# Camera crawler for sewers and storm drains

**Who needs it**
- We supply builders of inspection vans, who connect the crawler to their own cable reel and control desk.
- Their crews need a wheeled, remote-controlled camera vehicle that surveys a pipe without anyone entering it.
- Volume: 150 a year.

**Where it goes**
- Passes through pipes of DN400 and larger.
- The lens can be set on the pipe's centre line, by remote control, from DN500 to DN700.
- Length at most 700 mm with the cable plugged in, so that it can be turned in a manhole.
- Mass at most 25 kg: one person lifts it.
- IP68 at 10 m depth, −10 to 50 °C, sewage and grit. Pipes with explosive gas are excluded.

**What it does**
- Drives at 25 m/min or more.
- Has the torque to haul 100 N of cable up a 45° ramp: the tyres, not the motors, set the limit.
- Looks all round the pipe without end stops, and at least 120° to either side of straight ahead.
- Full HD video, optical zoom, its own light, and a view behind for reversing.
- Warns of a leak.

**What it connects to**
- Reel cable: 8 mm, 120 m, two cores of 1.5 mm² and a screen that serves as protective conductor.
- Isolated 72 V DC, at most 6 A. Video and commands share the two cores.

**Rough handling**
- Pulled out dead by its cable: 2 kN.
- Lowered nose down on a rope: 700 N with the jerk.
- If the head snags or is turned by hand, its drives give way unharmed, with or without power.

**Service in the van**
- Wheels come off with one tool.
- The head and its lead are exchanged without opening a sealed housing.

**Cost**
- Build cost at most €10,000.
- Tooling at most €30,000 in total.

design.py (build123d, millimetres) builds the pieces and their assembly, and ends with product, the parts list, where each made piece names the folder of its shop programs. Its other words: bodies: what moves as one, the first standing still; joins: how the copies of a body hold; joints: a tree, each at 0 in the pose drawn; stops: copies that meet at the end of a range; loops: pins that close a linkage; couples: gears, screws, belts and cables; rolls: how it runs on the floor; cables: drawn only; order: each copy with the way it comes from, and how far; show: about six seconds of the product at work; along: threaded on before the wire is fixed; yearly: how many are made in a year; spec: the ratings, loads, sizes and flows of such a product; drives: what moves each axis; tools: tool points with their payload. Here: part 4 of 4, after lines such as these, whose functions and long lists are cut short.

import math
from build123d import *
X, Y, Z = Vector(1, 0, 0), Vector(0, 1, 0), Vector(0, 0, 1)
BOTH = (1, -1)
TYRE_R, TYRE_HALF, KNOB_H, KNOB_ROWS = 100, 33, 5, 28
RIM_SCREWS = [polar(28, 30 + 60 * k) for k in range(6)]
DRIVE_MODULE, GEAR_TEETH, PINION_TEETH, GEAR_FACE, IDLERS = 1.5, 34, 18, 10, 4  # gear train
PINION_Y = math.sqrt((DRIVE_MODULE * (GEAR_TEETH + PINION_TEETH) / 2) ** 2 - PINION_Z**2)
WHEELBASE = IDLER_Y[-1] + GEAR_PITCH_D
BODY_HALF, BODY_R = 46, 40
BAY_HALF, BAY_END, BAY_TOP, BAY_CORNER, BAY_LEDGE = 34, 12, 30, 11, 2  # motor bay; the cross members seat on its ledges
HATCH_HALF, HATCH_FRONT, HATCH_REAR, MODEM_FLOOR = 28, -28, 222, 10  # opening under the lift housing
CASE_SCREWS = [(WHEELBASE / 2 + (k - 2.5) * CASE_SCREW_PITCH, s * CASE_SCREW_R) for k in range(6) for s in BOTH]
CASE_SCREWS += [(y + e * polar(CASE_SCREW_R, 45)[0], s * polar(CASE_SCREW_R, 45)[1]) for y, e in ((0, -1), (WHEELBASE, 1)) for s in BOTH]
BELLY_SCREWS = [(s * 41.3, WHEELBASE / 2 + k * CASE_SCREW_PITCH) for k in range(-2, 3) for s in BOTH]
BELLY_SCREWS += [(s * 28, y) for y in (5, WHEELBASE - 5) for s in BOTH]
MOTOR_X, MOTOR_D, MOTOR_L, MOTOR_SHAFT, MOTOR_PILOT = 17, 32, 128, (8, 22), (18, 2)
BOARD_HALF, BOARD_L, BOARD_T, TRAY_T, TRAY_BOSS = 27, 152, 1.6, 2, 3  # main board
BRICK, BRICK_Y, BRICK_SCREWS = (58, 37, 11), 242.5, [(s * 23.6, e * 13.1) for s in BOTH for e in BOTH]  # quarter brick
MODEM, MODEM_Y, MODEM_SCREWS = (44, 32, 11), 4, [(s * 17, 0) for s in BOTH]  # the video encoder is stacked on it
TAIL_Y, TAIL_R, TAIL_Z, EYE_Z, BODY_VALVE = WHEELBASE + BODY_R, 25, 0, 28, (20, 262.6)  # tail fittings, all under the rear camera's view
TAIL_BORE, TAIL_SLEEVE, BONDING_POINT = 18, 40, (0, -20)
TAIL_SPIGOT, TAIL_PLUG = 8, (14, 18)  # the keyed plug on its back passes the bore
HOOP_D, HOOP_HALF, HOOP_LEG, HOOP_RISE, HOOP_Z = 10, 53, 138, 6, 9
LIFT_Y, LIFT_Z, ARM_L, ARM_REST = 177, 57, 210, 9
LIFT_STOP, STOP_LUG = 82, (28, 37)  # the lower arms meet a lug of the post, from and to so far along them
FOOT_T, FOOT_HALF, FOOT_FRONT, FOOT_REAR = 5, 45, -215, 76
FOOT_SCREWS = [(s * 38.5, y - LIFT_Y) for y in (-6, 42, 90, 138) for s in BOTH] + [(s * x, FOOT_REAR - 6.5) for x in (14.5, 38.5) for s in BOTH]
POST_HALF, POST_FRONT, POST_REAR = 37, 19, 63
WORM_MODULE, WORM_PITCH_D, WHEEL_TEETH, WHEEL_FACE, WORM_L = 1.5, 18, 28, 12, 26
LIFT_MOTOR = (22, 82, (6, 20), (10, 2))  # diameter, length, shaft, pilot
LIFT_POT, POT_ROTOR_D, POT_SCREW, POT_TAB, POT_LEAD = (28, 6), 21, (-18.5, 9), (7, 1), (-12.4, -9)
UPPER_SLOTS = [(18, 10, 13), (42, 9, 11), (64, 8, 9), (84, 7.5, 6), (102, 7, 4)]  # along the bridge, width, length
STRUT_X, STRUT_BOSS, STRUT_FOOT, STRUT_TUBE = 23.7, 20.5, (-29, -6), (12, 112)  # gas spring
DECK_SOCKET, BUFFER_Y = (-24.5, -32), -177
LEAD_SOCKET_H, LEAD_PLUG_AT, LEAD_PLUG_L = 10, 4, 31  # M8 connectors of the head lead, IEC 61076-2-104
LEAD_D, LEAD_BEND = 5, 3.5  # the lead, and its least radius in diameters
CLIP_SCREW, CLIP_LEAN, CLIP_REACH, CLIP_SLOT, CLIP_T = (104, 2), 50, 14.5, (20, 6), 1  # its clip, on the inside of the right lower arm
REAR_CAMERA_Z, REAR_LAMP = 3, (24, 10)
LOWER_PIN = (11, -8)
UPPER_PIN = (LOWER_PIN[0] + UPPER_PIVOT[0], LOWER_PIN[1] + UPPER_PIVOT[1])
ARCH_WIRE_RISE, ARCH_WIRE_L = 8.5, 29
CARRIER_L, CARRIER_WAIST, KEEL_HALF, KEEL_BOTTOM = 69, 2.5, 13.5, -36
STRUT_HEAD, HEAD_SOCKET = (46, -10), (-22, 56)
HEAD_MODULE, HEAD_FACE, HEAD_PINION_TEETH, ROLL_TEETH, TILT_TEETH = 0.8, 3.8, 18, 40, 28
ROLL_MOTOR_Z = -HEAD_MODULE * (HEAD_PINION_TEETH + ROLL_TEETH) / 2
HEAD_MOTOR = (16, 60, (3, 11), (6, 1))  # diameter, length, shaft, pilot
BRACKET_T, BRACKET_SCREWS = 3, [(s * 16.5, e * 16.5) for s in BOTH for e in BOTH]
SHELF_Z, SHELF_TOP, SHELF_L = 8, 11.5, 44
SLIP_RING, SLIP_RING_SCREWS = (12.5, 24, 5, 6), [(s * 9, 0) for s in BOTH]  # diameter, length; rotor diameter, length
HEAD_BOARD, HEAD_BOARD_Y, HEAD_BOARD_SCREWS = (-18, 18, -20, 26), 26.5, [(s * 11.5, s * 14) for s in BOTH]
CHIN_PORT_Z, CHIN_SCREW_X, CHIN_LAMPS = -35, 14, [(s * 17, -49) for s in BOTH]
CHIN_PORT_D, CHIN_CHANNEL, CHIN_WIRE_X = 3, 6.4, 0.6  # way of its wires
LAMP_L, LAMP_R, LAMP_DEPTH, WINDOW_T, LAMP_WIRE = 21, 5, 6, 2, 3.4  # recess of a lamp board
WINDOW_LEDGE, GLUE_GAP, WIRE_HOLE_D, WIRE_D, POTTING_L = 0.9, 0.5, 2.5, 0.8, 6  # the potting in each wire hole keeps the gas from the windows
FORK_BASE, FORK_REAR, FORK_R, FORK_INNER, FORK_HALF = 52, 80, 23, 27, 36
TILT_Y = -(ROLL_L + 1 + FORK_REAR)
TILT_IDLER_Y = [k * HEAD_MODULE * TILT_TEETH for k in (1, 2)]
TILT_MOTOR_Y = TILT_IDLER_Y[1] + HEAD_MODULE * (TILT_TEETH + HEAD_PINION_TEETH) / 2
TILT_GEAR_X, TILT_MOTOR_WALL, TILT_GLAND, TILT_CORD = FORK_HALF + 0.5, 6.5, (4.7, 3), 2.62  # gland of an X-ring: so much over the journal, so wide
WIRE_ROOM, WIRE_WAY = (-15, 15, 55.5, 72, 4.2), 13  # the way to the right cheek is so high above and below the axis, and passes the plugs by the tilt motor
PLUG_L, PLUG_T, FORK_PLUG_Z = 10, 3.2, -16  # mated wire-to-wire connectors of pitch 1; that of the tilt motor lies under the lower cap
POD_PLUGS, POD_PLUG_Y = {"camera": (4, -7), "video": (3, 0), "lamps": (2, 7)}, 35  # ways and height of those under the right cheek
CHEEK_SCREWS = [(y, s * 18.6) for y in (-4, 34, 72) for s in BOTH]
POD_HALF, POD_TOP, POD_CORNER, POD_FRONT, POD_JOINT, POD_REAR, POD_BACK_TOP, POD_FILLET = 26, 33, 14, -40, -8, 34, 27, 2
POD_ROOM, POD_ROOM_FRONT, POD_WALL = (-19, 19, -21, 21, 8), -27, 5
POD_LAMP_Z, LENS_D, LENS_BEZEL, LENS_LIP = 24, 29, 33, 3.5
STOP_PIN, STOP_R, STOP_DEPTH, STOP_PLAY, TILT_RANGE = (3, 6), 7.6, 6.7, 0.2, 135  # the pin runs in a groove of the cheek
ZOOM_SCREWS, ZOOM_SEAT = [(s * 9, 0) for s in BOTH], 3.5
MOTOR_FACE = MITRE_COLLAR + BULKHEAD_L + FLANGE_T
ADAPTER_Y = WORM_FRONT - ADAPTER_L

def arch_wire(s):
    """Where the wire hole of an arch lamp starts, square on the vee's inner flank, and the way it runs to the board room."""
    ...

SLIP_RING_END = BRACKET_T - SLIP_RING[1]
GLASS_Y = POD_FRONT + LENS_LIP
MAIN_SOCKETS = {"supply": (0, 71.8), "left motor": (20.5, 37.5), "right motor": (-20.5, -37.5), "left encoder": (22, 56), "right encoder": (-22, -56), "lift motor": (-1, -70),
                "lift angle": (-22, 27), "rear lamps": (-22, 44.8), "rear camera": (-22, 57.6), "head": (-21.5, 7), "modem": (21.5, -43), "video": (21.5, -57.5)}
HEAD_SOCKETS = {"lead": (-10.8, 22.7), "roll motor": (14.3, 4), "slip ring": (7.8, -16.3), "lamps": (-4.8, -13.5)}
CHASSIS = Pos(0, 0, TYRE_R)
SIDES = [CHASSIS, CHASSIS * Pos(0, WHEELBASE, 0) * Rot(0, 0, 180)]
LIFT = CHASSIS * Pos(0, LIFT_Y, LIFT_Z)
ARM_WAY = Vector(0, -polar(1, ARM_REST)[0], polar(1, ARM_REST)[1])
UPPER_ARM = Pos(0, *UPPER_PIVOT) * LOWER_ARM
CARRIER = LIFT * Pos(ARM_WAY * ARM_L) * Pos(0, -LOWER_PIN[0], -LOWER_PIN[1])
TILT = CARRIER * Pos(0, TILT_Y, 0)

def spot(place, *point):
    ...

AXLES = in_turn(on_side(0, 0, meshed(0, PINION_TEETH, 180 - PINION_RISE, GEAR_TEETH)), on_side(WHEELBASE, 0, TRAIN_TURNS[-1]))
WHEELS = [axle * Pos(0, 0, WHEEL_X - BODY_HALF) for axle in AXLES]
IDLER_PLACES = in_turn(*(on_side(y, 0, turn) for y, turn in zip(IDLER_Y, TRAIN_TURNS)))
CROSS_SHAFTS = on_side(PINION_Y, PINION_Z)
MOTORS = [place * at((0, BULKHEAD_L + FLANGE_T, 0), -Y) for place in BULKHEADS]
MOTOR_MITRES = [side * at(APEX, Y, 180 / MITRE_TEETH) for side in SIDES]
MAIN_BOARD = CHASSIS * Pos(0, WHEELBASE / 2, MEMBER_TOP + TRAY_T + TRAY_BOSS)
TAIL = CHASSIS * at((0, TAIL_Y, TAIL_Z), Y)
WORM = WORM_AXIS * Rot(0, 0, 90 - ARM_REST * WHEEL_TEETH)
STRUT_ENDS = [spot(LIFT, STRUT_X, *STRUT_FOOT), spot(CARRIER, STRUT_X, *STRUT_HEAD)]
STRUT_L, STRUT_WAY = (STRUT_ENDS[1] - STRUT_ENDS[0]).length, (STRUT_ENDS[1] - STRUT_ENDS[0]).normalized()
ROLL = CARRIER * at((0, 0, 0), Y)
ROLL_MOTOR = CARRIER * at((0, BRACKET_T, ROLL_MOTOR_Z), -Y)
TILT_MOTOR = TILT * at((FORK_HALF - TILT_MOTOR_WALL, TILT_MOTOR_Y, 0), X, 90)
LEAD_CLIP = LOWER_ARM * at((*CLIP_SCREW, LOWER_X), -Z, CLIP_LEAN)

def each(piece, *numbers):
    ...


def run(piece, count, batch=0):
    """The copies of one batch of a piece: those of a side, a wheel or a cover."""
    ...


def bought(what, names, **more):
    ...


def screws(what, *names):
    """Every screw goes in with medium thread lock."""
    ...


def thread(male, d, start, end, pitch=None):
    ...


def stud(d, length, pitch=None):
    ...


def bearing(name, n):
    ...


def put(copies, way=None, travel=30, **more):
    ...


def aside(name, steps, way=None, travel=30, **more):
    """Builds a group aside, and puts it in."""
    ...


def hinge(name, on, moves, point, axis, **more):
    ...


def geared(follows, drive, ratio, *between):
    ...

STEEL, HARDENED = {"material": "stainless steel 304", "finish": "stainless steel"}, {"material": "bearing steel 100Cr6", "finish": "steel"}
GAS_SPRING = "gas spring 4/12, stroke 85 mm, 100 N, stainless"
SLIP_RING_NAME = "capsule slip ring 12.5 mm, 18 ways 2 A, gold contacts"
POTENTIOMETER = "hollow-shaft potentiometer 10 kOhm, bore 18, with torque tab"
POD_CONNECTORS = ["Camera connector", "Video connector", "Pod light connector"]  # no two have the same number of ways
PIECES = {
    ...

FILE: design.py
    **bought("spring pin ISO 8752 4 x 24", ["Spring pin"], material="spring steel"),
    **bought("parallel key DIN 6885 A 5 x 5 x 10", ["Axle key"], material="steel C45"), **bought("parallel key DIN 6885 A 3 x 3 x 18", ["Motor key"], material="steel C45"),
    **bought("hardened and ground pin 8 h6 x 22", ["Idler pin"], **HARDENED), **bought("hardened dowel pin ISO 8734 3 x 6", ["Tilt stop pin"], **HARDENED),
    **screws("ISO2338 4x12", "Gear case dowel"), **bought("ISO2338 4x12", ["Tilt idler pin"]),
    **screws("ISO2338 4x10", "Lift housing dowel"), **screws("ISO2338 3x8", "Roll housing dowel"), **screws("ISO2338 2x6", "Pod dowel"),
    **screws("ISO4762 M8x25", "Wheel screw"), **screws("ISO4762 M5x45", "Bulkhead screw"), **screws("ISO4762 M5x16", "Rim screw"), **screws("ISO4762 M5x12", "Hoop screw"), **screws("ISO4762 M4x16", "Gear case screw"),
    **screws("ISO4762 M3x30", "Roll housing screw", "Encoder screw"), **screws("ISO4762 M3x16", "Module screw", "Trunnion screw"), **screws("ISO4762 M3x12", "Main board screw", "Chin lamp screw", "Motor flange screw"),
    **screws("ISO4762 M4x12", "Tail connector screw"), **screws("ISO4762 M4x8", "Bonding screw"), **screws("ISO4762 M3x8", "Mitre guard screw"), **screws("ISO4762 M3x6", "Drive motor screw"), **screws("ISO4762 M2.5x5", "Head board screw"),
    **screws("ISO4762 M2.5x25", "Pod screw"), **screws("ISO4762 M2.5x10", "Roll gear screw"), **screws("ISO4762 M2.5x8", "Roll bracket screw"),
    **screws("ISO4762 M2.5x6", "Slip ring screw", "Zoom camera screw"), **screws("ISO4762 M2x8", "Lift motor screw"), **screws("ISO4762 M2x6", "Head motor screw", "Cheek screw", "Fork cap screw"),
    **screws("ISO10642 M4x20", "Cross member screw"), **screws("ISO10642 M4x10", "Lift housing screw"), **screws("ISO10642 M3x10", "Bottom cover screw"), **screws("ISO10642 M3x8", "Spindle screw"),
    **screws("ISO7380 M5x10", "End screw with thread lock"), **screws("ISO7380 M4x8", "Pinion shaft screw"), **screws("ISO7380 M3x8", "Grease pan screw"), **screws("ISO7380 M3x6", "Bridge screw", "Head lead clip screw"),
    **screws("ISO4026 M4x8", "Adapter set screw"), **screws("ISO4026 M4x4", "Worm set screw"),
    **screws("ISO7089 M8", "Wheel washer"), **screws("ISO7089 M4", "Pinion shaft washer"), **screws("large washer ISO 7093 M5", "End washer"),
    **bought("shoulder screw ISO 7379 8 x 16, M6", ["Lower pivot screw"], **STEEL, threads=stud(6, 11)), **bought("low-head shoulder screw 8 x 8, M6", ["Upper pivot screw"], **STEEL, threads=stud(6, 8)),
    **bought("low-head shoulder screw 5 x 6.4, M4", ["Gas spring stud"], **STEEL, threads=stud(4, 6)),
    **bought(GAS_SPRING, ["Gas spring tube"], **STEEL, grams=45), **bought(GAS_SPRING, ["Gas spring rod"], **STEEL, grams=15),
    **bought(SLIP_RING_NAME, ["Slip ring"], finish="black plastic", grams=10), **bought(SLIP_RING_NAME, ["Slip ring rotor"], finish="black plastic", grams=2),
    **bought(POTENTIOMETER, ["Lift potentiometer"], finish="blue plastic", grams=6), **bought(POTENTIOMETER, ["Lift potentiometer rotor"], finish="white plastic", grams=1),
    **bought("DC-DC converter, quarter brick, 36 to 75 V in, 24 V 300 W out, fused", ["Power converter"], finish="black plastic", grams=85),
    **bought("power-line modem module, Ethernet and CAN over two cores, 24 V 3 W", ["Line modem"], finish="black plastic", grams=30),
    **bought("video encoder module, two AHD 1080p inputs to H.264 on Ethernet, 12 V 4 W", ["Video encoder"], finish="black plastic", grams=30),
    **bought("toothed ring terminal M4, for 1.5 mm2", ["Bonding lug"], material="brass C260", finish="zinc steel"),
    **{name: {"bought": f"wire-to-wire connector pair, keyed, {ways} ways 1 A, pitch 1, its plug {ways + 1} x 2.8 x 5", "finish": "white plastic", "grams": 0.3}
       for name, ways in (("Fork connector", 6), *zip(POD_CONNECTORS, (ways for ways, _ in POD_PLUGS.values())))},
    **bought("epoxy potting compound", ["Lamp potting", "Chin potting"], material="resin", finish="black plastic"),
    **bought("clear polyurethane glazing adhesive", ["Chin window bed"], material="TPU", finish="clear"),
    **bought("flat cable clip, polyamide, 20 x 6 inside, M3", ["Head lead clip"], material="PA6", finish="black plastic"),
    **bought("zoom camera block, AHD 1080p, 10x optical zoom, autofocus, level sensor, 12 V 3 W", ["Zoom camera"], finish="black plastic", grams=85,
             threads=[thread(False, 2.5, (x, POD_REAR - POD_WALL, z), (x, POD_REAR - POD_WALL - 5, z)) for x, z in ZOOM_SCREWS]),
    **bought("rear camera, AHD 1080p, IP68 barrel M14 x 1 with seal, 12 V 1 W", ["Rear camera"], **STEEL, grams=22, threads=stud(14, 12, 1)),
    **bought("sapphire window 32 x 4", ["Lens window"], material="glass", finish="clear", grams=13),
    **bought("flanged feed-through connector, 6 pins 10 A, keyed on both sides, IP68", ["Tail connector"], **STEEL, grams=70, threads=[thread(True, 22, (0, 0, 7), (0, 0, 19), 1.5)]),
    **bought("latching inner plug, 6 pins 10 A, keyed", ["Tail inner plug"], finish="black plastic", grams=6),
    **bought("tether plug with strain relief, 6 pins 10 A, IP68, for 8 mm cable, 2 kN", ["Tether plug"], **STEEL, grams=130, threads=[thread(False, 22, (0, 0, 0), (0, 0, 12), 1.5)]),
    **bought("eye bolt DIN 580 M8", ["Tail eye"], **STEEL, threads=stud(8, 13)), **bought("shim 8.4 x 20, stainless, picked from 0.1 to 0.7 thick", ["Tail eye shim"], **STEEL),
    **bought("fill valve with cap, 8V1 core, M6 x 0.75 with seal", ["Fill valve"], **STEEL, grams=8, threads=stud(6, 4, 0.75)),
    **bought("M8 bulkhead socket, 6 pins 1.5 A, keyed, IP68, M8 x 1 with seal, potted leads", ["Head lead socket"], **STEEL, grams=6, threads=[*stud(8, 5, 1), thread(True, 8, (0, 0, LEAD_PLUG_AT), (0, 0, LEAD_SOCKET_H), 1)]),
    **bought("M8 plug, 6 pins 1.5 A, keyed, IP68, moulded on a screened drag-chain lead", ["Head lead plug"], finish="black plastic", grams=8, threads=[thread(False, 8, (0, 0, 0), (0, 0, LEAD_SOCKET_H - LEAD_PLUG_AT), 1)]),
    **bought("PVC sleeve 18 x 0.5, 40 long", ["Tail cable sleeve"], material="PVC", finish="white plastic"),
    **bought("PVC sleeve 7 x 0.4, 18 long", ["Trunnion cable sleeve"], material="PVC", finish="white plastic"), **bought("PVC sleeve 3 x 0.3, 4 long", ["Chin cable sleeve"], material="PVC", finish="white plastic"),
    **bought("FOOT 16x8", ["Lift buffer"]),
}

WHEEL_NAMES = ["left front wheel", "left rear wheel", "right rear wheel", "right front wheel"]
BODIES, JOINTS, COUPLES, JOINS, DRIVES = {"frame": ["Body-1"]}, [], [], [], []
for n, (name, place) in enumerate(zip(WHEEL_NAMES, WHEELS), 1):
    turning = ("Axle", "Axle key", "Axle gear", "Bearing 6902 inner", "Bearing 6002 inner", "Hub", "Outer rim", "Inner rim", "Tyre", "Tyre core", "Wheel washer", "Wheel screw")
    BODIES[name] = [f"{piece}-{n}" for piece in turning] + run("Rim screw", len(RIM_SCREWS), n - 1)
    JOINTS.append(hinge(name, "frame", name, place.position, X))
    case_of = f"Gear case-{(n + 1) // 2}"
    JOINS += [[copy, case_of, "press"] for copy in run("Axle seal", 2, n - 1)]
    JOINS += [[f"{a}-{n}", b, "press"] for a, b in (("Bearing 6902 inner", f"Axle-{n}"), ("Bearing 6002 inner", f"Axle-{n}"), ("Axle gear", f"Axle-{n}"), ("Tyre", f"Inner rim-{n}"), ("Tyre", f"Outer rim-{n}"), ("Tyre core", f"Inner rim-{n}"))]
for i, side in enumerate(("left", "right")):
    n, first, last = i + 1, WHEEL_NAMES[2 * i], WHEEL_NAMES[2 * i + 1]
    BODIES[f"{side} pinion"] = [f"{piece}-{n}" for piece in ("Pinion shaft", "Shaft mitre gear", "Spring pin", "Bearing 6901 inner", "Bearing 688 inner", "Pinion shaft washer", "Pinion shaft screw")]
    mitre_rings = run("Bearing 6902 inner", 2, 2 + i)
    BODIES[f"{side} motor"] = [*(f"{piece}-{n}" for piece in ("Drive gearmotor output", "Motor key", "Mitre spindle", "Motor mitre gear")), f"Spring pin-{n + 2}", *mitre_rings]
    JOINTS += [hinge(f"{side} pinion", "frame", f"{side} pinion", CROSS_SHAFTS[i].position, X), hinge(f"{side} motor", "frame", f"{side} motor", MOTORS[i].position, Y)]
    COUPLES += [geared(f"{side} pinion", first, -GEAR_TEETH / PINION_TEETH, f"Pinion shaft-{n}", f"Axle gear-{2 * i + 1}"), geared(f"{side} motor", f"{side} pinion", 1, f"Motor mitre gear-{n}", f"Shaft mitre gear-{n}")]
    before, driver, ratio = f"{side} pinion", f"Pinion shaft-{n}", -PINION_TEETH / GEAR_TEETH
    for k in range(IDLERS):
        name, m = f"{side} idler {k + 1}", IDLERS * i + k + 1
        BODIES[name] = [f"Idler gear-{m}", f"Idler bush-{m}"]
        JOINTS.append(hinge(name, "frame", name, spot(IDLER_PLACES[m - 1], 0, 0, GEAR_FACE / 2), X))
        COUPLES.append(geared(name, before, ratio, f"Idler gear-{m}", driver))
        JOINS += [[f"Idler bush-{m}", f"Idler gear-{m}", "press"], [f"Idler pin-{m}", "Body-1", "press"]]
        before, driver, ratio = name, f"Idler gear-{m}", -1
    COUPLES.append(geared(last, before, ratio, f"Axle gear-{2 * i + 2}", driver))
    JOINS += [[f"{a}-{n}", b, "press"] for a, b in (("Bearing 6901 outer", "Body-1"), ("Bearing 688 outer", "Body-1"), ("Spring pin", f"Shaft mitre gear-{n}"), ("Spring pin", f"Pinion shaft-{n}"))]
    JOINS += [[f"Spring pin-{n + 2}", f"{piece}-{n}", "press"] for piece in ("Motor mitre gear", "Mitre spindle")] + [[copy, f"Motor bulkhead-{n}", "press"] for copy in run("Bearing 6902 outer", 2, 2 + i)]
    JOINS += [[f"Bearing {name} inner-{n}", f"Pinion shaft-{n}", "glue"] for name in ("6901", "688")] + [[copy, f"Mitre spindle-{n}", "glue"] for copy in mitre_rings]  # retaining compound
    DRIVES.append({"joint": first, "by": [f"Drive gearmotor-{n}", f"Drive gearmotor output-{n}"], "rated": 14, "peak": 21, "speed": 306})  # for both wheels of the side

CLUTCH_PIECES = ["Clutch hub", "Head pinion", "Clutch plate", "Clutch spring", "Clutch nut"]
BODIES |= {
    "lower arms": ["Lift shaft-1", "Worm wheel-1", "Lift clutch ring-1", "Worm wheel shim-1", "Lift potentiometer rotor-1", *run("Lower arm", 2), "Head lead clip-1", "Head lead clip screw-1",
                   *run("End washer", 2), *run("End screw with thread lock", 2), *run("Pivot bush", 2)],
    "worm": ["Worm-1", "Lift gearmotor output-1", "Worm set screw-1", "Bearing 6001 inner-1", "Bearing 6801 inner-2", "End washer-3", "End screw with thread lock-3"],
    "upper arms": ["Left upper arm-1", "Right upper arm-1", "Bridge-1", *run("Bridge screw", 2 * len(UPPER_SLOTS)), *each("Pivot bush", 3, 4, 5, 6)],
    "spring tube": ["Gas spring tube-1"],
    "spring rod": ["Gas spring rod-1"],
    "carrier": ["Carrier-1", "Roll housing-1", "Roll housing O-ring-1", *run("Roll housing screw", 4), *run("Roll housing dowel", 2), *run("Bearing 6805 outer", 2), *run("Roll seal", 2), "Roll bracket-1", *run("Roll bracket screw", 4),
                "Head gearmotor-1", *run("Head motor screw", 2), "Slip ring-1", *run("Slip ring screw", 2), "Head board-1", *run("Head board screw", 2), "Chin lamp-1", "Chin window-1", "Chin lamp O-ring-1", "Chin cable sleeve-1",
                "Chin window bed-1", "Chin potting-1", *each("Lamp potting", 3, 4),
                *run("Chin lamp screw", 2), *each("Lamp board", 3, 4, 7, 8), *each("Lamp window", 3, 4), *run("Lower pivot screw", 2), *each("Upper pivot screw", 3, 4), "Gas spring stud-2", "Head lead socket-2", "Head lead plug-2", "Fill valve-2"],
    "roll motor": [f"{piece}-1" for piece in ("Head gearmotor output", *CLUTCH_PIECES)],
    "fork": ["Fork-1", "Roll spindle-1", "Spindle O-ring-1", *run("Spindle screw", 4), *run("Bearing 6805 inner", 2), "Roll gear-1", *run("Roll gear screw", 4), "Slip ring rotor-1", "Rotor driver-1", "Head gearmotor-2",
             *run("Head motor screw", 2, 1), *run("Cheek", 2), *run("Cheek O-ring", 2), *run("Cheek screw", 2 * len(CHEEK_SCREWS)), *run("Fork cap", 2), *run("Fork cap O-ring", 2), *run("Fork cap screw", 4),
             "Bearing 6801 outer-1", "Bearing 6802 outer-1", "Tilt seal-1", "Hollow trunnion seal-1", *run("Tilt idler pin", 2), "Fork connector-1", *(f"{name}-1" for name in POD_CONNECTORS)],
    "tilt motor": [f"{piece}-2" for piece in ("Head gearmotor output", *CLUTCH_PIECES)],
    "tilt idler 1": ["Tilt idler-1"],
    "tilt idler 2": ["Tilt idler-2"],
    "pod": ["Pod housing-1", "Pod shell-1", "Pod O-ring-1", *run("Pod screw", 4), *run("Pod dowel", 2), "Tilt trunnion-1", "Trunnion screw-1", "Hollow trunnion-1", "Trunnion cable sleeve-1", "Bearing 6801 inner-1", "Bearing 6802 inner-1", "Lens window-1", "Lens window O-ring-1",
            "Tilt stop pin-1", "Tang O-ring-1", "Trunnion O-ring-1", "Window ring-1", "Zoom camera-1", *run("Zoom camera screw seal", 2), *run("Zoom camera screw", 2), *run("Lamp board", 2), *run("Lamp window", 2), *run("Lamp potting", 2)],
}
JOINTS += [
    hinge("lift", "frame", "lower arms", LIFT.position, -X, range=[0, LIFT_STOP]),  # it folds on to the buffer; the controller ends the rise one degree short of the lug
    hinge("worm", "frame", "worm", WORM.position, Y),
    hinge("upper arms", "frame", "upper arms", UPPER_ARM.position, -X),
    hinge("carrier", "lower arms", "carrier", spot(CARRIER, 0, *LOWER_PIN), X),
    hinge("spring foot", "frame", "spring tube", STRUT_ENDS[0], -X),
    {"name": "spring stroke", "type": "slide", "on": "spring tube", "moves": "spring rod", "at": list(STRUT_ENDS[0] + STRUT_WAY * STRUT_TUBE[1]), "axis": list(STRUT_WAY), "range": [-2, 83]},
    hinge("head roll", "carrier", "fork", ROLL.position, Y),
    hinge("roll motor", "carrier", "roll motor", ROLL_MOTOR.position, Y),
    hinge("tilt", "fork", "pod", TILT.position, -X, range=[-TILT_RANGE, TILT_RANGE]),
    *[hinge(f"tilt idler {k}", "fork", f"tilt idler {k}", spot(TILT, TILT_GEAR_X, y, 0), -X) for k, y in enumerate(TILT_IDLER_Y, 1)],
    hinge("tilt motor", "fork", "tilt motor", TILT_MOTOR.position, -X),
]
COUPLES += [
    geared("worm", "lift", -WHEEL_TEETH, "Worm-1", "Worm wheel-1"),
    geared("roll motor", "head roll", -ROLL_TEETH / HEAD_PINION_TEETH, "Head pinion-1", "Roll gear-1"),
    geared("tilt idler 1", "tilt", -1, "Tilt idler-1", "Tilt trunnion-1"),
    geared("tilt idler 2", "tilt idler 1", -1, "Tilt idler-2", "Tilt idler-1"),
    geared("tilt motor", "tilt idler 2", -TILT_TEETH / HEAD_PINION_TEETH, "Head pinion-2", "Tilt idler-2"),
]
DRIVES += [
    {"joint": "lift", "by": ["Lift gearmotor-1", "Lift gearmotor output-1"], "rated": 12, "peak": 20, "speed": 7},  # the worm runs in grease and locks itself; a knock slips the clutch, down to the buffer or up to the lug
    {"joint": "head roll", "by": ["Head gearmotor-1", "Head gearmotor output-1"], "rated": 0.8, "peak": 1.2, "speed": 30},  # its clutch slips at 1.3 N m
    {"joint": "tilt", "by": ["Head gearmotor-2", "Head gearmotor output-2"], "rated": 0.5, "peak": 0.8, "speed": 40},  # its clutch slips at 0.9 N m
]
LAMP_SEATS = ["Pod shell-1"] * 2 + ["Carrier-1"] * 2 + ["Lift housing-1"] * 2 + ["Chin lamp-1"] * 2
BUSH_ARMS = [*run("Lower arm", 2), *["Left upper arm-1", "Right upper arm-1"] * 2]
JOINS += [[copy, "Body-1", "press"] for copy in run("Gear case dowel", 4)] + [["Hoop-1", copy, "weld"] for copy in run("Hoop tab", 2)]  # TIG
JOINS += [[f"Pivot bush-{n}", arm, "press"] for n, arm in enumerate(BUSH_ARMS, 1)]
JOINS += [[f"Lamp board-{n}", piece, "glue"] for n, piece in enumerate(LAMP_SEATS, 1)]  # thermal adhesive
JOINS += [[f"Lamp potting-{n}", piece, "glue"] for n, piece in enumerate(LAMP_SEATS[:6], 1)] + [["Chin potting-1", "Chin lamp-1", "glue"]]
JOINS += [[f"Lamp window-{n}", piece, "glue"] for n, piece in enumerate(LAMP_SEATS[:6], 1)] + [["Chin window-1", "Chin lamp-1", "glue"]]  # elastic polyurethane
JOINS += [["Chin window bed-1", piece, "glue"] for piece in ("Chin lamp-1", "Chin window-1")]
JOINS += [["Lift buffer-1", "Lift housing-1", "glue"], ["Tail cable sleeve-1", "Body-1", "glue"]] + [[f"{name}-1", "Fork-1", "glue"] for name in ("Fork connector", *POD_CONNECTORS)]
JOINS += [[a, b, "press"] for a, b in (("Lift clutch ring-1", "Worm wheel-1"), ("Lift clutch ring-1", "Lift shaft-1"), ("Lift potentiometer rotor-1", "Lift shaft-1"), ("Tilt stop pin-1", "Tilt trunnion-1"),
                                       ("Rotor driver-1", "Slip ring rotor-1"), ("Rotor driver-1", "Roll spindle-1"))]
JOINS += [[copy, "Lift housing-1", "press"] for copy in run("Lift shaft seal", 4)]
JOINS += [[f"{name}-1", "Fork-1", "press"] for name in ("Bearing 6801 outer", "Bearing 6802 outer", "Tilt seal", "Hollow trunnion seal")]
JOINS.append(["Bearing 6801 inner-2", "Worm-1", "glue"])  # retaining compound
JOINS += [["Trunnion cable sleeve-1", "Hollow trunnion-1", "glue"], ["Chin cable sleeve-1", "Roll housing-1", "glue"]]
for n in (1, 2):
    JOINS += [[f"{a}-{n}", b, "press"] for a, b in (("Lift shaft bush", "Lift housing-1"), ("Roll seal", "Roll housing-1"), ("Bearing 6805 outer", "Roll housing-1"),
                                                    ("Tilt idler pin", "Fork-1"), ("Lift housing dowel", "Body-1"), ("Roll housing dowel", "Roll housing-1"), ("Pod dowel", "Pod housing-1"))]
    JOINS.append([f"Clutch hub-{n}", f"Head gearmotor output-{n}", "glue"])  # the flat drives it, retaining compound keeps it on


def clutch(n, out):
    """It is built and set to its torque on the bench."""
    return aside(f"clutch {n}", [put(f"Clutch hub-{n}"), *(put(f"{piece}-{n}", -out) for piece in CLUTCH_PIECES[1:])], out)


def potted(copies):
    return put(copies, in_place="poured")


OUT = (X, -X)
# the tail's leads are wired while belly and deck are open; their loops let the connector be drawn out and unplugged from outside
ORDER = [put("Body-1"), put(run("Lift housing dowel", 2), Z), put("Tail cable sleeve-1", Y, 60), put("Power converter-1", -Z, 80), put(run("Module screw", 4), -Z, 80), put("Bonding lug-1", Z, 40), put("Bonding screw-1", Z, 40),
         put("Line modem-1", Z, 40), put("Video encoder-1", Z, 40), put(run("Encoder screw", 2), Z, 40),
         *aside("tail eye", [put("Tail eye-1"), put("Tail eye shim-1", -Y)], Y),  # its ring can't turn past the tail connector, so it goes in first
         *aside("tail connector", [put("Tail connector-1"), put("Tail connector O-ring-1", -Y), put("Tail inner plug-1", -Y)], Y), put(run("Tail connector screw", 4), Y)]
for i, out in enumerate(OUT):
    n, front = i + 1, -Y * out.X
    ORDER += aside(f"cross member {n}", [put(f"Cross member-{n}"), put(f"Mitre guard-{n}", front), put(run("Mitre guard screw", 2, i), front)], -Z, 70)
    ORDER += [put(run("Cross member screw", 2, 2 * i), out), put(run("Cross member screw", 2, 2 * i + 1), -out)]
    ORDER += [put(run("Idler pin", IDLERS, i), out), put(run("Gear case dowel", 2, i), out), put(bearing("6901", n), out), put(bearing("688", n), -out), put(f"Shaft mitre gear-{n}", -Z, 60),
              put(f"Pinion shaft-{n}", out, 110), put(f"Spring pin-{n}", -Z, 50), put(f"Pinion shaft washer-{n}", -out), put(f"Pinion shaft screw-{n}", -out)]
for n, place in enumerate(AXLES, 1):
    out = OUT[n > 2]
    ORDER += aside(f"axle {n}", [put(f"Axle-{n}"), put(f"Axle key-{n}", spot(place, 1, 0, 0) - place.position), put(f"Axle gear-{n}", -out), put(bearing("6902", n), -out), put(bearing("6002", n), out, 50)], out)
for n in range(1, 2 * IDLERS + 1):
    ORDER += aside(f"idler {n}", [put(f"Idler gear-{n}"), put(f"Idler bush-{n}", X)], OUT[n > IDLERS])
for i, out in enumerate(OUT):
    ORDER += aside(f"gear case {i + 1}", [put(f"Gear case-{i + 1}"), *(put(each("Axle seal", 4 * i + k, 4 * i + k + 2), out) for k in (1, 2)), put(f"Gear case O-ring-{i + 1}", -out)], out, 60)
    ORDER.append(put(run("Gear case screw", len(CASE_SCREWS), i), out))
for i, out in enumerate(OUT):
    n, back = i + 1, Y * out.X
    key_way, pin_way = (spot(MOTOR_MITRES[i], *way) - MOTOR_MITRES[i].position for way in (X, Y))
    motor = [put([f"Drive gearmotor-{n}", f"Drive gearmotor output-{n}"]), put(f"Motor key-{n}", key_way), put(f"Motor flange-{n}", -back), put(run("Drive motor screw", 4, i), -back)]
    ORDER += aside(f"drive {n}", [put(f"Motor bulkhead-{n}"), put(bearing("6902", 5 + 2 * i), -back), put(bearing("6902", 6 + 2 * i), back), put(f"Mitre spindle-{n}", -back), put(f"Motor mitre gear-{n}", -back),
                                  put(f"Spring pin-{n + 2}", pin_way), *aside(f"motor {n}", motor, back), put(run("Motor flange screw", 4, i), back, 145)], path=[list(back * 6), [0, 0, -70]])
    ORDER.append(put(run("Bulkhead screw", 2, i), -Z, 60))
ORDER += [*aside("bottom cover", [put("Bottom cover-1"), put("Bottom cover O-ring-1", Z)], -Z), put(run("Bottom cover screw", len(BELLY_SCREWS)), -Z),
          put("Board carrier-1", Z, 40), put("Main board-1", Z, 40), put(run("Main board screw", 4), Z, 40), put("Fill valve-1", Z),
          *aside("hoop", [put("Hoop tab-1"), put("Hoop-1", ARM_WAY.rotate(Axis.X, ARM_REST - HOOP_RISE)), put("Hoop tab-2", -ARM_WAY.rotate(Axis.X, ARM_REST - HOOP_RISE))], -Y), put(run("Hoop screw", 4), -Y)]
WORM_CARTRIDGE = [put("Lift motor adapter-1"), put(["Lift gearmotor-1", "Lift gearmotor output-1"], -Y), put(run("Lift motor screw", 3), Y), put(bearing("6801", 2), Y), put("Worm-1", Y),
                  put("Worm set screw-1", spot(WORM, 1, 0, 0) - WORM.position), put(bearing("6001", 1), Y), put("End washer-3", Y), put("End screw with thread lock-3", Y)]
ORDER.append(put("Lift housing O-ring-1", Z))
ORDER += aside("lift drive", [
    put("Lift housing-1"), put("Lift shaft bush-1", X), *aside("worm cartridge", WORM_CARTRIDGE, Y, 175), put("Adapter set screw-1", -Z, 40),
    *aside("bearing cap", [put("Bearing cap-1"), put("Bearing cap O-ring-1", -Y)], Y, 40), put(["Lift potentiometer-1", "Lift potentiometer rotor-1"], -Z, 40),
    *aside("worm wheel", [put("Worm wheel-1"), put("Lift clutch ring-1", -X), put("Worm wheel shim-1", -X), put("Worm wheel washer-1", X)], -Z, 50),
    put("Lift shaft-1", -X, 80), put("Lift shaft bush-2", -X), put("Grease pan-1", -Z), put(run("Grease pan screw", 2), -Z),  # the shaft is pressed in until its collar meets the shim
    *(put(f"Lift shaft seal-{n}", OUT[n > 2]) for n in range(1, 5)),  # over a fitting sleeve, which covers the square
    put(["Rear camera-1", *each("Lamp board", 5, 6)], Y), potted(each("Lamp potting", 5, 6)), put(each("Lamp window", 5, 6), Y), put(["Head lead socket-1", "Lift buffer-1"], Z)], Z, 60)  # its leads are plugged while it is 60 above the deck

ORDER += [put(run("Lift housing screw", len(FOOT_SCREWS)), Z), put(["Gas spring tube-1", "Gas spring rod-1"], X), put("Gas spring stud-1", X)]
for n, out in enumerate(OUT, 1):
    clip = [put("Head lead clip-1", X), put("Head lead clip screw-1", X)] * (n == 2)  # with the lead in it
    ORDER += [put(f"Lift thrust washer-{n}", out), *aside(f"lower arm {n}", [put(f"Lower arm-{n}"), put(f"Pivot bush-{n}", -out), *clip], out), put(f"End washer-{n}", out), put(f"End screw with thread lock-{n}", out)]
ORDER.append(put("Head lead plug-1", Z))
POD_FRONT_STEPS = [put("Pod shell-1"), put("Lens window-1", Y, 40), put("Lens window O-ring-1", Y, 40), put("Window ring-1", Y, 40), put(run("Lamp board", 2), -Y), potted(run("Lamp potting", 2)), put(run("Lamp window", 2), -Y),
                   put("Pod O-ring-1", Y)]
POD_STEPS = [put("Pod housing-1"), put(run("Pod dowel", 2), -Y), put("Zoom camera-1", -Y, 70), put(run("Zoom camera screw seal", 2), Y), put(run("Zoom camera screw", 2), Y),
             *aside("pod front", POD_FRONT_STEPS, -Y, 40), put(run("Pod screw", 4), -Y, 50), put("Tang O-ring-1", X)]
# the pod's three plugs hang out of its right side; they are led through the right bearing, and trunnion and sleeve slide over them one by one
FORK_STEPS = [put("Fork-1"), put("Tilt seal-1", X), put("Hollow trunnion seal-1", -X), put(bearing("6801", 1), X), put(bearing("6802", 1), -X), put(run("Tilt idler pin", 2), X),
              put(["Head gearmotor-2", "Head gearmotor output-2"], -X, 90), put(run("Head motor screw", 2, 1), X), *clutch(2, X), put("Spindle O-ring-1", Y), put("Roll spindle-1", Y), put(run("Spindle screw", 4), Y, 40),
              *aside("pod", POD_STEPS, -Y, 70), *aside("tilt trunnion", [put("Tilt trunnion-1"), put("Tilt stop pin-1", X)], X), put("Trunnion screw-1", X),
              *aside("hollow trunnion", [put("Hollow trunnion-1"), put("Trunnion O-ring-1", X)], -X), put("Trunnion cable sleeve-1", -X), put("Tilt idler-1", X), put("Tilt idler-2", X)]
# the slip ring's four plugs pass the spindle's bore and the tilt motor, steered through the open caps; three go on to the right cheek
CAP_STEPS = [put("Fork connector-1", -Z), put([f"{name}-1" for name in POD_CONNECTORS], -X)]
for n, (out, up) in enumerate(zip(OUT, (Z, -Z)), 1):
    (FORK_STEPS if n == 1 else CAP_STEPS).extend([*aside(f"cheek {n}", [put(f"Cheek-{n}"), put(f"Cheek O-ring-{n}", -out)], out), put(run("Cheek screw", len(CHEEK_SCREWS), n - 1), out)])
    CAP_STEPS += [*aside(f"fork cap {n}", [put(f"Fork cap-{n}"), put(f"Fork cap O-ring-{n}", -up)], up), put(run("Fork cap screw", 2, n - 1), up)]
BRACKET_STEPS = [put("Roll bracket-1"), put(["Head gearmotor-1", "Head gearmotor output-1"], Y), put(run("Head motor screw", 2), -Y), *clutch(1, -Y), put(["Slip ring-1", "Slip ring rotor-1"], Y, 70),
                 put(run("Slip ring screw", 2), Y), put("Rotor driver-1", -Y)]
ORDER += aside("head", [
    put("Roll housing-1"), put(run("Roll housing dowel", 2), Y), put(bearing("6805", 1), -Y), put("Roll seal-1", -Y), put("Roll seal-2", -Y), put(bearing("6805", 2), Y), put("Fill valve-2", X),
    *aside("chin lamp", [put("Chin lamp-1"), put(each("Lamp board", 7, 8), -Y), potted("Chin potting-1"), potted("Chin window bed-1"), put("Chin window-1", -Y), put("Chin lamp O-ring-1", Y)], -Y),
    put(run("Chin lamp screw", 2), Y), put("Chin cable sleeve-1", Y),
    *aside("fork", FORK_STEPS, -Y, 40), put("Roll gear-1", Y), put(run("Roll gear screw", 4), Y), *aside("roll drive", BRACKET_STEPS, Y, 40), put(run("Roll bracket screw", 4), Y, 70), *CAP_STEPS,
    put("Head board-1", Z), put(run("Head board screw", 2), Z), put("Roll housing O-ring-1", Y, 70),
    *aside("carrier", [put("Carrier-1"), put(each("Lamp board", 3, 4), -Y), potted(each("Lamp potting", 3, 4)), put(each("Lamp window", 3, 4), -Y), put("Head lead socket-2", -Z)], Y, 70),  # its leads are plugged as it slides on
    put(run("Roll housing screw", 4), Y, 50), put("Head lead plug-2", -Z)], Z, 80)
ORDER += [put("Lower pivot screw-1", X, 40), put("Lower pivot screw-2", -X, 40), put("Gas spring stud-2", X, 40), put("Bridge-1", Z, 40)]
for i, (out, arm) in enumerate(zip(OUT, BUSH_ARMS[2:])):
    ORDER += [*aside(f"upper arm {i + 1}", [put(arm), put(each("Pivot bush", 3 + i, 5 + i), -out)], out), put(each("Upper pivot screw", 1 + i, 3 + i), out), put(run("Bridge screw", len(UPPER_SLOTS), i), out)]
for n in range(1, len(WHEELS) + 1):
    out = OUT[n > 2]
    ORDER += aside(f"wheel {n}", [put(f"Hub-{n}"), put(f"Inner rim-{n}", out, 60), *aside(f"tyre {n}", [put(f"Tyre-{n}"), put(f"Tyre core-{n}", out, 70)], out, 70),  # the foam is folded into the cured tyre
                                  put(f"Outer rim-{n}", out, 40), put(run("Rim screw", len(RIM_SCREWS), n - 1), out)], out, 60)
    ORDER += [put(f"Wheel washer-{n}", out), put(f"Wheel screw-{n}", out, 40)]
ORDER.append(put("Tether plug-1", Y))


def laid(body, place, radius, corners):
    """A cable's way through rounded corners."""
    points = [spot(place, *corner) for corner in corners]
    ways = [(b - a).normalized() for a, b in zip(points, points[1:])]
    through = [(points[0], ways[0])]
    for point, before, after in zip(points[1:], ways, ways[1:]):
        reach = radius * math.tan(math.radians(before.get_angle(after)) / 2)
        through += [(point - before * reach, before), (point + after * reach, after)]
    return [[body, list(point), list(way)] for point, way in [*through, (points[-1], ways[-1])]]


def cable(d, colour, *runs, bend=3.1):
    """runs: (body, place, corners); bend: the radius of the corners, in diameters."""
    return {"d": d, "finish": f"{colour} rubber", "through": [point for body, place, corners in runs for point in laid(body, place, bend * d, corners)]}


def plug(name, high, aside=0):
    """The mouth of a socket of the main board, in the chassis."""
    x, y = MAIN_SOCKETS[name]
    return x + aside, WHEELBASE / 2 + y, MAIN_BOARD.position.Z - TYRE_R + BOARD_T + high


def head_plug(name, aside=0):
    x, y = HEAD_SOCKETS[name]
    return x + aside, HEAD_BOARD_Y + y, SHELF_TOP + BOARD_T + 3.6


def dropping(mouth, z):
    """The last two corners of a cable that comes down into a socket from that height."""
    return [(*mouth[:2], z), mouth]


def from_slip_ring(x, s, y):
    """From the rotor through the spindle, and over or under the tilt motor."""
    return [(x, SLIP_RING_END - SLIP_RING[3] - TILT_Y, s), (x, 77, s), (x, y, s * PASSING_Z)]


def to_trunnion(name, z, by=0):
    """From a connector under the right cheek into the hollow trunnion, at that height."""
    start = POD_PLUGS[name][1] + by
    return [(POD_PLUG_X, POD_PLUG_Y - PLUG_L / 2, start), (POD_PLUG_X, 24, start), (-39.9, 14, z), (-39.9, 0, z), (-35, 0, z)]


def tail_lead(s, z, high):
    """From the inner plug into the bay, and the start of its loop on the mitre guard."""
    return [(2 * s, INLET_Y, z), (2 * s, 262, z), (2 * s, 250.5, high), (2 * s, 230.5, high), (15 * s, 230.5, high)]


def in_clip(along, aside):
    """A point of the head lead at its clip, so far toward the head and off the middle of the slot, in the chassis."""
    return spot(CHASSIS.inverse() * LEAD_CLIP, along, CLIP_REACH + aside, CLIP_T + CLIP_SLOT[1] / 2)


# the ways of the cables
# A lead with several cores is drawn as one cable, a flat one by its thickness, and without its plugs on the boards; those of the drive motors plug on at both ends
# The leads of the lift housing and the carrier lie in service loops, long enough to be plugged with their housing 60 mm off
INLET_Y, MOTOR_END, MODEM_REAR, MODEM_FRONT = TAIL_Y - 2 - TAIL_PLUG[1], PINION_Y + MOTOR_FACE + MOTOR_L, MODEM_Y + MODEM[1] / 2, MODEM_Y - MODEM[1] / 2
MODEM_Z, ENCODER_Z, LEAD_GRIP = MODEM_FLOOR + MODEM[2] / 2, MODEM_FLOOR + 1.5 * MODEM[2], LEAD_PLUG_AT + 22
DECK_X, DECK_Y, LIFT_LEAD_Y = DECK_SOCKET[0], LIFT_Y + DECK_SOCKET[1], LIFT_Y + ADAPTER_Y - LIFT_MOTOR[1] + 4
LEAD_LOW = CARRIER_WAIST - LEAD_PLUG_AT - LEAD_PLUG_L - LEAD_BEND * LEAD_D
PASSING_Z, POD_PLUG_X, FORK_PLUG_Y = (HEAD_MOTOR[0] / 2 + WIRE_WAY) / 2, -FORK_HALF - PLUG_T / 2, WIRE_ROOM[3] - PLUG_T / 2
CABLES = [
    cable(8, "light grey", ("frame", TAIL, [(0, 0, 37), (0, 0, 130), (0, 96, 260), (0, 96, 340)])),  # tether: only its first stretch, without the reel
    cable(2, "blue", ("frame", CHASSIS, [*tail_lead(1, -2, 7.5), (15, 251, 7.5), (30.8, 251, 9), (30.8, 236, 12), (30.8, 212, 28.8), (30.8, 55, 28.8), (16, 32, MODEM_Z), (16, MODEM_REAR, MODEM_Z)])),  # tether to modem
    cable(2, "green", ("frame", CHASSIS, [*tail_lead(-1, -2, 7.5), (-15, 251, 7.5), (-30.8, 251, 9), (-30.8, 236, 12), (-30.8, 212, 28.8), (-30.8, 45, 28.8), (-25, 28, 28.8), (-25, -5, MODEM_FLOOR + 1.8),
                                          (-25, BONDING_POINT[1], MODEM_FLOOR + 1.8), (-14, BONDING_POINT[1], MODEM_FLOOR + 1.8)])),  # the tether's screen to the bonding lug, green and yellow
    cable(2, "grey", ("frame", CHASSIS, [(-5, MODEM_REAR, MODEM_Z), (-5, 32, MODEM_Z), (12, 60, 35), (12, 84, 35), *dropping(plug("modem", 6), 35)])),
    cable(2, "black", ("frame", CHASSIS, [(10, MODEM_REAR, ENCODER_Z), (10, 32, ENCODER_Z), (21.5, 55, 35), *dropping(plug("video", 6), 35)])),
    cable(1.5, "yellow", ("frame", CHASSIS, [(12, MODEM_FRONT, ENCODER_Z), (12, MODEM_FRONT - 8, ENCODER_Z), (12, MODEM_FRONT - 8, MODEM_Z), (12, MODEM_FRONT, MODEM_Z)])),  # Ethernet, encoder to modem
    cable(2.5, "grey", ("frame", CHASSIS, [(0, LIFT_LEAD_Y, 77), (0, LIFT_LEAD_Y, 66), (0, 130, 66), (0, 130, 48), *dropping(plug("lift motor", 6), 48)])),
    cable(1.5, "grey", ("frame", CHASSIS, [(POT_LEAD[0], LIFT_Y + POT_LEAD[1], 46.3), (POT_LEAD[0], LIFT_Y + POT_LEAD[1], 32.5), (-2, 120, 36), (-13, 120, 36), (-13, 156, 36), *dropping(plug("lift angle", 4), 36)])),
    cable(1.5, "black", ("frame", CHASSIS, [(0, 228, 60), (0, 216, 60), (-9, 219, 50), (-12, 219, 33), (-15, 205, 33), (-15, 155, 33), (-26.5, 155, 33), (-26.5, 186, 33), *dropping(plug("rear camera", 4), 33)])),
    cable(1.2, "grey", ("frame", CHASSIS, [(DECK_X, DECK_Y, BODY_R), (DECK_X, DECK_Y, 35.5), (DECK_X, 106, 35.5), (-16.5, 106, 35.5), (-16.5, 135, 35.5), *dropping(plug("head", 6), 33)])),
    cable(LEAD_D, "black",  # head lead: it unplugs at both ends, slides through its clip, and is still slack with the lift at the lug
          ("frame", CHASSIS, [(DECK_X, DECK_Y, BODY_R + FOOT_T + LEAD_GRIP), (DECK_X, DECK_Y, 110), (DECK_X, DECK_Y - 27, 110)]),
          ("lower arms", CHASSIS, [in_clip(-16, -10), in_clip(4, -3)]),
          ("carrier", CARRIER, [(-23, 88, LEAD_LOW), (*HEAD_SOCKET, LEAD_LOW), (*HEAD_SOCKET, CARRIER_WAIST - LEAD_GRIP)]), bend=LEAD_BEND),
    cable(1.2, "grey", ("carrier", CARRIER, [(*HEAD_SOCKET, CARRIER_WAIST + 5), (*HEAD_SOCKET, 15.5), (-16, HEAD_SOCKET[1], 16.5), (-9, 63, 19.5), (16, 63, 19.5), (16, 63, 11), (HEAD_SOCKETS["lead"][0], 63, 11),
                                             (HEAD_SOCKETS["lead"][0], 57, 15.2), (HEAD_SOCKETS["lead"][0], HEAD_BOARD_Y + HEAD_BOARD[3] - 1, 15.2)])),
    cable(0.8, "grey", ("carrier", CARRIER, [(0, HEAD_MOTOR[1], ROLL_MOTOR_Z + 7), (5, 55, 0), (5, 55, 22), *dropping(head_plug("roll motor"), 22)])),
    cable(0.8, "grey", ("carrier", CARRIER, [(0, BRACKET_T + 2, 0), (-2, 55, 0), (-2, 55, 22), *dropping(head_plug("slip ring"), 22)])),
    cable(0.8, "grey", ("fork", TILT, [*from_slip_ring(0, -1, 68), (11, 68, -PASSING_Z), (11, FORK_PLUG_Y, FORK_PLUG_Z), (PLUG_L / 2, FORK_PLUG_Y, FORK_PLUG_Z)])),
    cable(0.8, "grey", ("fork", TILT, [(-PLUG_L / 2, FORK_PLUG_Y, FORK_PLUG_Z), (-11, FORK_PLUG_Y, FORK_PLUG_Z), (-11, 66, -PASSING_Z), (-38, 66, -PASSING_Z), (-38, TILT_MOTOR_Y + 1, -3),
                                       (FORK_HALF - TILT_MOTOR_WALL - HEAD_MOTOR[1], TILT_MOTOR_Y + 1, -3)])),
    *(cable(0.8, "grey", ("fork", TILT, [*from_slip_ring(x, 1, 66.8 + x), (POD_PLUG_X, 66.8 + x, PASSING_Z), (POD_PLUG_X, 48, z), (POD_PLUG_X, POD_PLUG_Y + PLUG_L / 2, z)]))
      for x, (_, z) in zip((1.2, 0, -1.2), POD_PLUGS.values())),
    *(cable(1, "black", ("fork", TILT, to_trunnion(name, z)), ("pod", TILT, [(-21, 0, z), (-16, 0, z)])) for name, z in (("camera", -1.7), ("video", -0.6))),
]
for s, colour, side, name in ((1, "red", SIDES[0], "left"), (-1, "black", SIDES[1], "right")):
    mouth, way = arch_wire(s)
    lamp_z = s * (POD_LAMP_Z - LAMP_WIRE)
    rear_x, wire_x, bore_z = s * (REAR_LAMP[0] - LAMP_WIRE), s * CHIN_WIRE_X, 1 + s / 2
    socket_x, socket_y, socket_z = plug("left motor", 4.7)
    rear_loop = [(17, 200, 34), (17, 160, 34), (10, 160, 34), (10, 197, 34), (-14, 197, 35.5)] if s > 0 else [(-20, 203, 36), (18, 203, 36), (18, 195, 36), (-14, 195, 35.5)]
    CABLES += [
        cable(2, colour, ("frame", CHASSIS, [*tail_lead(s, 2, 12), (15 * s, 248, 12), (15 * s, 248, BAY_TOP - BRICK[2])])),
        cable(2.6, colour, ("frame", CHASSIS, [(20 * s, BRICK_Y - BRICK[1] / 2, 24), (20 * s, 215, 24), (20 * s, 215, 52), (2.5 * s, 212, 52), plug("supply", 10.5, 2.5 * s)])),
        cable(3, "red", ("frame", side, [(27.6, MOTOR_END - 3, -4.4), (31.5, MOTOR_END - 10, 1), (30, 112, 1), (29.3, 112, socket_z), (29.3, 136, socket_z), (socket_x, 150, socket_z), (socket_x, socket_y - 14, socket_z)])),
        cable(2, "grey", ("frame", side, [(24, MOTOR_END - 8, -1.7), (26, MOTOR_END - 13, 1.6), (26, 180, 1.6), (28.6, 170, 10), (28.6, 170, 23), (23, 176, 34.2), *dropping(plug("left encoder", 4), 34.2)])),
        cable(WIRE_D, "white", ("frame", CHASSIS, [(rear_x, LIFT_Y + POST_REAR - LAMP_DEPTH + BOARD_T, 67), (rear_x, 210, 67), (23 * s, 210, 36), *rear_loop, *dropping(plug("rear lamps", 4, 0.7 * s), 35.5)])),
        cable(WIRE_D, "white", ("carrier", CARRIER, [mouth - way * 0.3 - Y * 2.4, mouth - way * 0.3, mouth + way * (ARCH_WIRE_L - 1), (18.3 * s, 45, 18.5), (9 * s, 45, 21), *dropping(head_plug("lamps", 0.6 * s), 22)])),
        cable(WIRE_D, "white", ("carrier", CARRIER, [(CHIN_LAMPS[0][0] * s, -24, -49), (wire_x, -24.8, -47), (wire_x, -24.8, CHIN_PORT_Z + 0.5), (wire_x, 5, CHIN_PORT_Z + 0.5), (12.8 * s, 5, -32), (12.8 * s, 5, -12),
                                                    (19.4 * s, 5, -4), (19.4 * s, 5, 11), (19.4 * s, 7.8, 16.5), (14 * s, 8, 22), (head_plug("lamps", 0.6 * s)[0], 8, 22), head_plug("lamps", 0.6 * s)])),
        cable(WIRE_D, "white", ("fork", TILT, to_trunnion("lamps", bore_z, s / 2)),
              ("pod", TILT, [(-23, 0, bore_z), (-17.2, 0, bore_z), (-17.2, -23.5, 4 * s), (-13, -24, 17.5 * s), (0, -24.8, lamp_z), (0, POD_FRONT + LAMP_DEPTH - BOARD_T, lamp_z)])),
    ]

product = {
    "name": "CCTV pipe inspection crawler",
    "yearly": 150,
    "pieces": PIECES,
    "bodies": BODIES,
    "joins": JOINS,
    "joints": JOINTS,
    "loops": [{"between": ["upper arms", "carrier"], "at": list(spot(CARRIER, 0, *UPPER_PIN)), "axis": list(X)}, {"between": ["spring rod", "carrier"], "at": list(STRUT_ENDS[1]), "axis": list(X)}],
    "stops": [{"joint": "tilt", "at": s * TILT_RANGE, "between": ["Tilt stop pin-1", "Cheek-1"]} for s in BOTH] + [{"joint": "lift", "at": LIFT_STOP, "between": ["Lower arm-1", "Lift housing-1"]}],
    "couples": COUPLES,
    "drives": DRIVES,
    "rolls": {"along": list(-Y), "wheels": [[name, f"Tyre-{n}"] for n, name in enumerate(WHEEL_NAMES, 1)]},
    "tools": [{"on": "Lens window-1", "at": list(spot(TILT, 0, GLASS_Y, 0)), "payload_kg": 0}],  # it carries only its camera
    # Rails
    #   72 V, held to 6 A: from the reel's isolated supply, over the tether's two cores of 1.5 mm2, 120 m long. The stop button on the reel cuts it, and with it every drive; the worm holds the lift.
    #     The tether's screen is the protective conductor: it bonds the body to the reel, whose insulation monitor cuts the supply if a core leaks to the body or the water.
    #   24 V, 12.5 A: from the power converter, by two wires of 1.5 mm2 to the main board; to the head through a 2 A fuse and the six-core head lead.
    #   12 V, 1.5 A: a step-down converter LMR51430 on each board, rated 36 V in, for cameras, video encoder and head motors.
    #   3.3 V: a second one on the main board, a linear regulator on the head board, for encoders, sensors and controllers only.
    # Loads and inputs
    #   wheel motors, 5.3 A, held to 8 A: two half bridges BTN8982TA each on the main board, a two-core lead; their encoders: a timer each, a four-core lead
    #     the controller keeps the rail under 12.5 A by the duty, and shorts the motors when they lift it over 26 V, downhill or in tow
    #     with the controller dead or in reset, a zener from the rail wakes the bridges at about 27 V, and their low sides short the motors
    #   lift motor, 0.3 A, held to 0.5 A, which its gearhead bears: DRV8871 on the main board, one screened six-core lead with its encoder; lift potentiometer: an analogue input, a three-core lead
    #   roll and tilt motors, 0.1 A, held to 0.15 A, each behind a slip clutch: DRV8848 on the head board, a flat lead each with its encoder; that of the tilt motor through the slip ring
    #     the tilt finds its zero at the stop, by its motor's current on an analogue input, the roll by the camera's level sensor; both do so again after a clutch has slipped
    #   zoom camera: 12 V, serial control and AHD video through the hollow trunnion, two connectors under the right cheek and the slip ring; rear camera: 12 V and AHD video, a screened four-core lead
    #   video: both signals pass the main board to the video encoder, a five-core lead with its 12 V; it sends H.264 by an Ethernet lead to the line modem
    #   lamps, 0.5 A: six forward boards in series on the head board's AL8860, two rear boards on the main board's; a pair of wires each
    #   slope sensor: on the main board; a pressure sensor on each board shows a leak. The boards talk by CAN; the line modem takes CAN and Ethernet on to the tether, and all stops when it falls silent
    # Plugs: on each board, sockets of unlike pin-out differ in series or in their number of ways, so no lead fits where it would do harm
    "cables": CABLES,
    "order": ORDER,
    "show": [
        {"light": True, "seconds": 0.3},
        {"move": {"roll": 300}, "seconds": 1.5},
        {"move": {"lift": 70}, "seconds": 1.5},
        {"move": {"tilt": 90}, "seconds": 0.8},
        {"move": {"head roll": 360}, "seconds": 1.6},
        {"move": {"tilt": 0, "lift": 0, "roll": 0}, "seconds": 1.5},
    ],
    "spec": {
        "grams": 20000,
        "use": "vehicle, outdoor, wet", "volts": 72, "watts": 300, "ip": 68, "depth_m": 10, "celsius": [-10, 50],
        "loads": [
            {"on": "Tether plug-1", "newtons": 2000, "way": list(Y)},  # a dead crawler is pulled out by its tether
            {"on": "Tail eye-1", "newtons": 700, "way": list(Y)},  # it hangs nose down on the lowering rope, with a jerk
            {"in": "Body-1", "bar": 1},  # body and head are filled with gas, whose loss shows a leak; every shaft is sealed both ways
        ],
    },
}
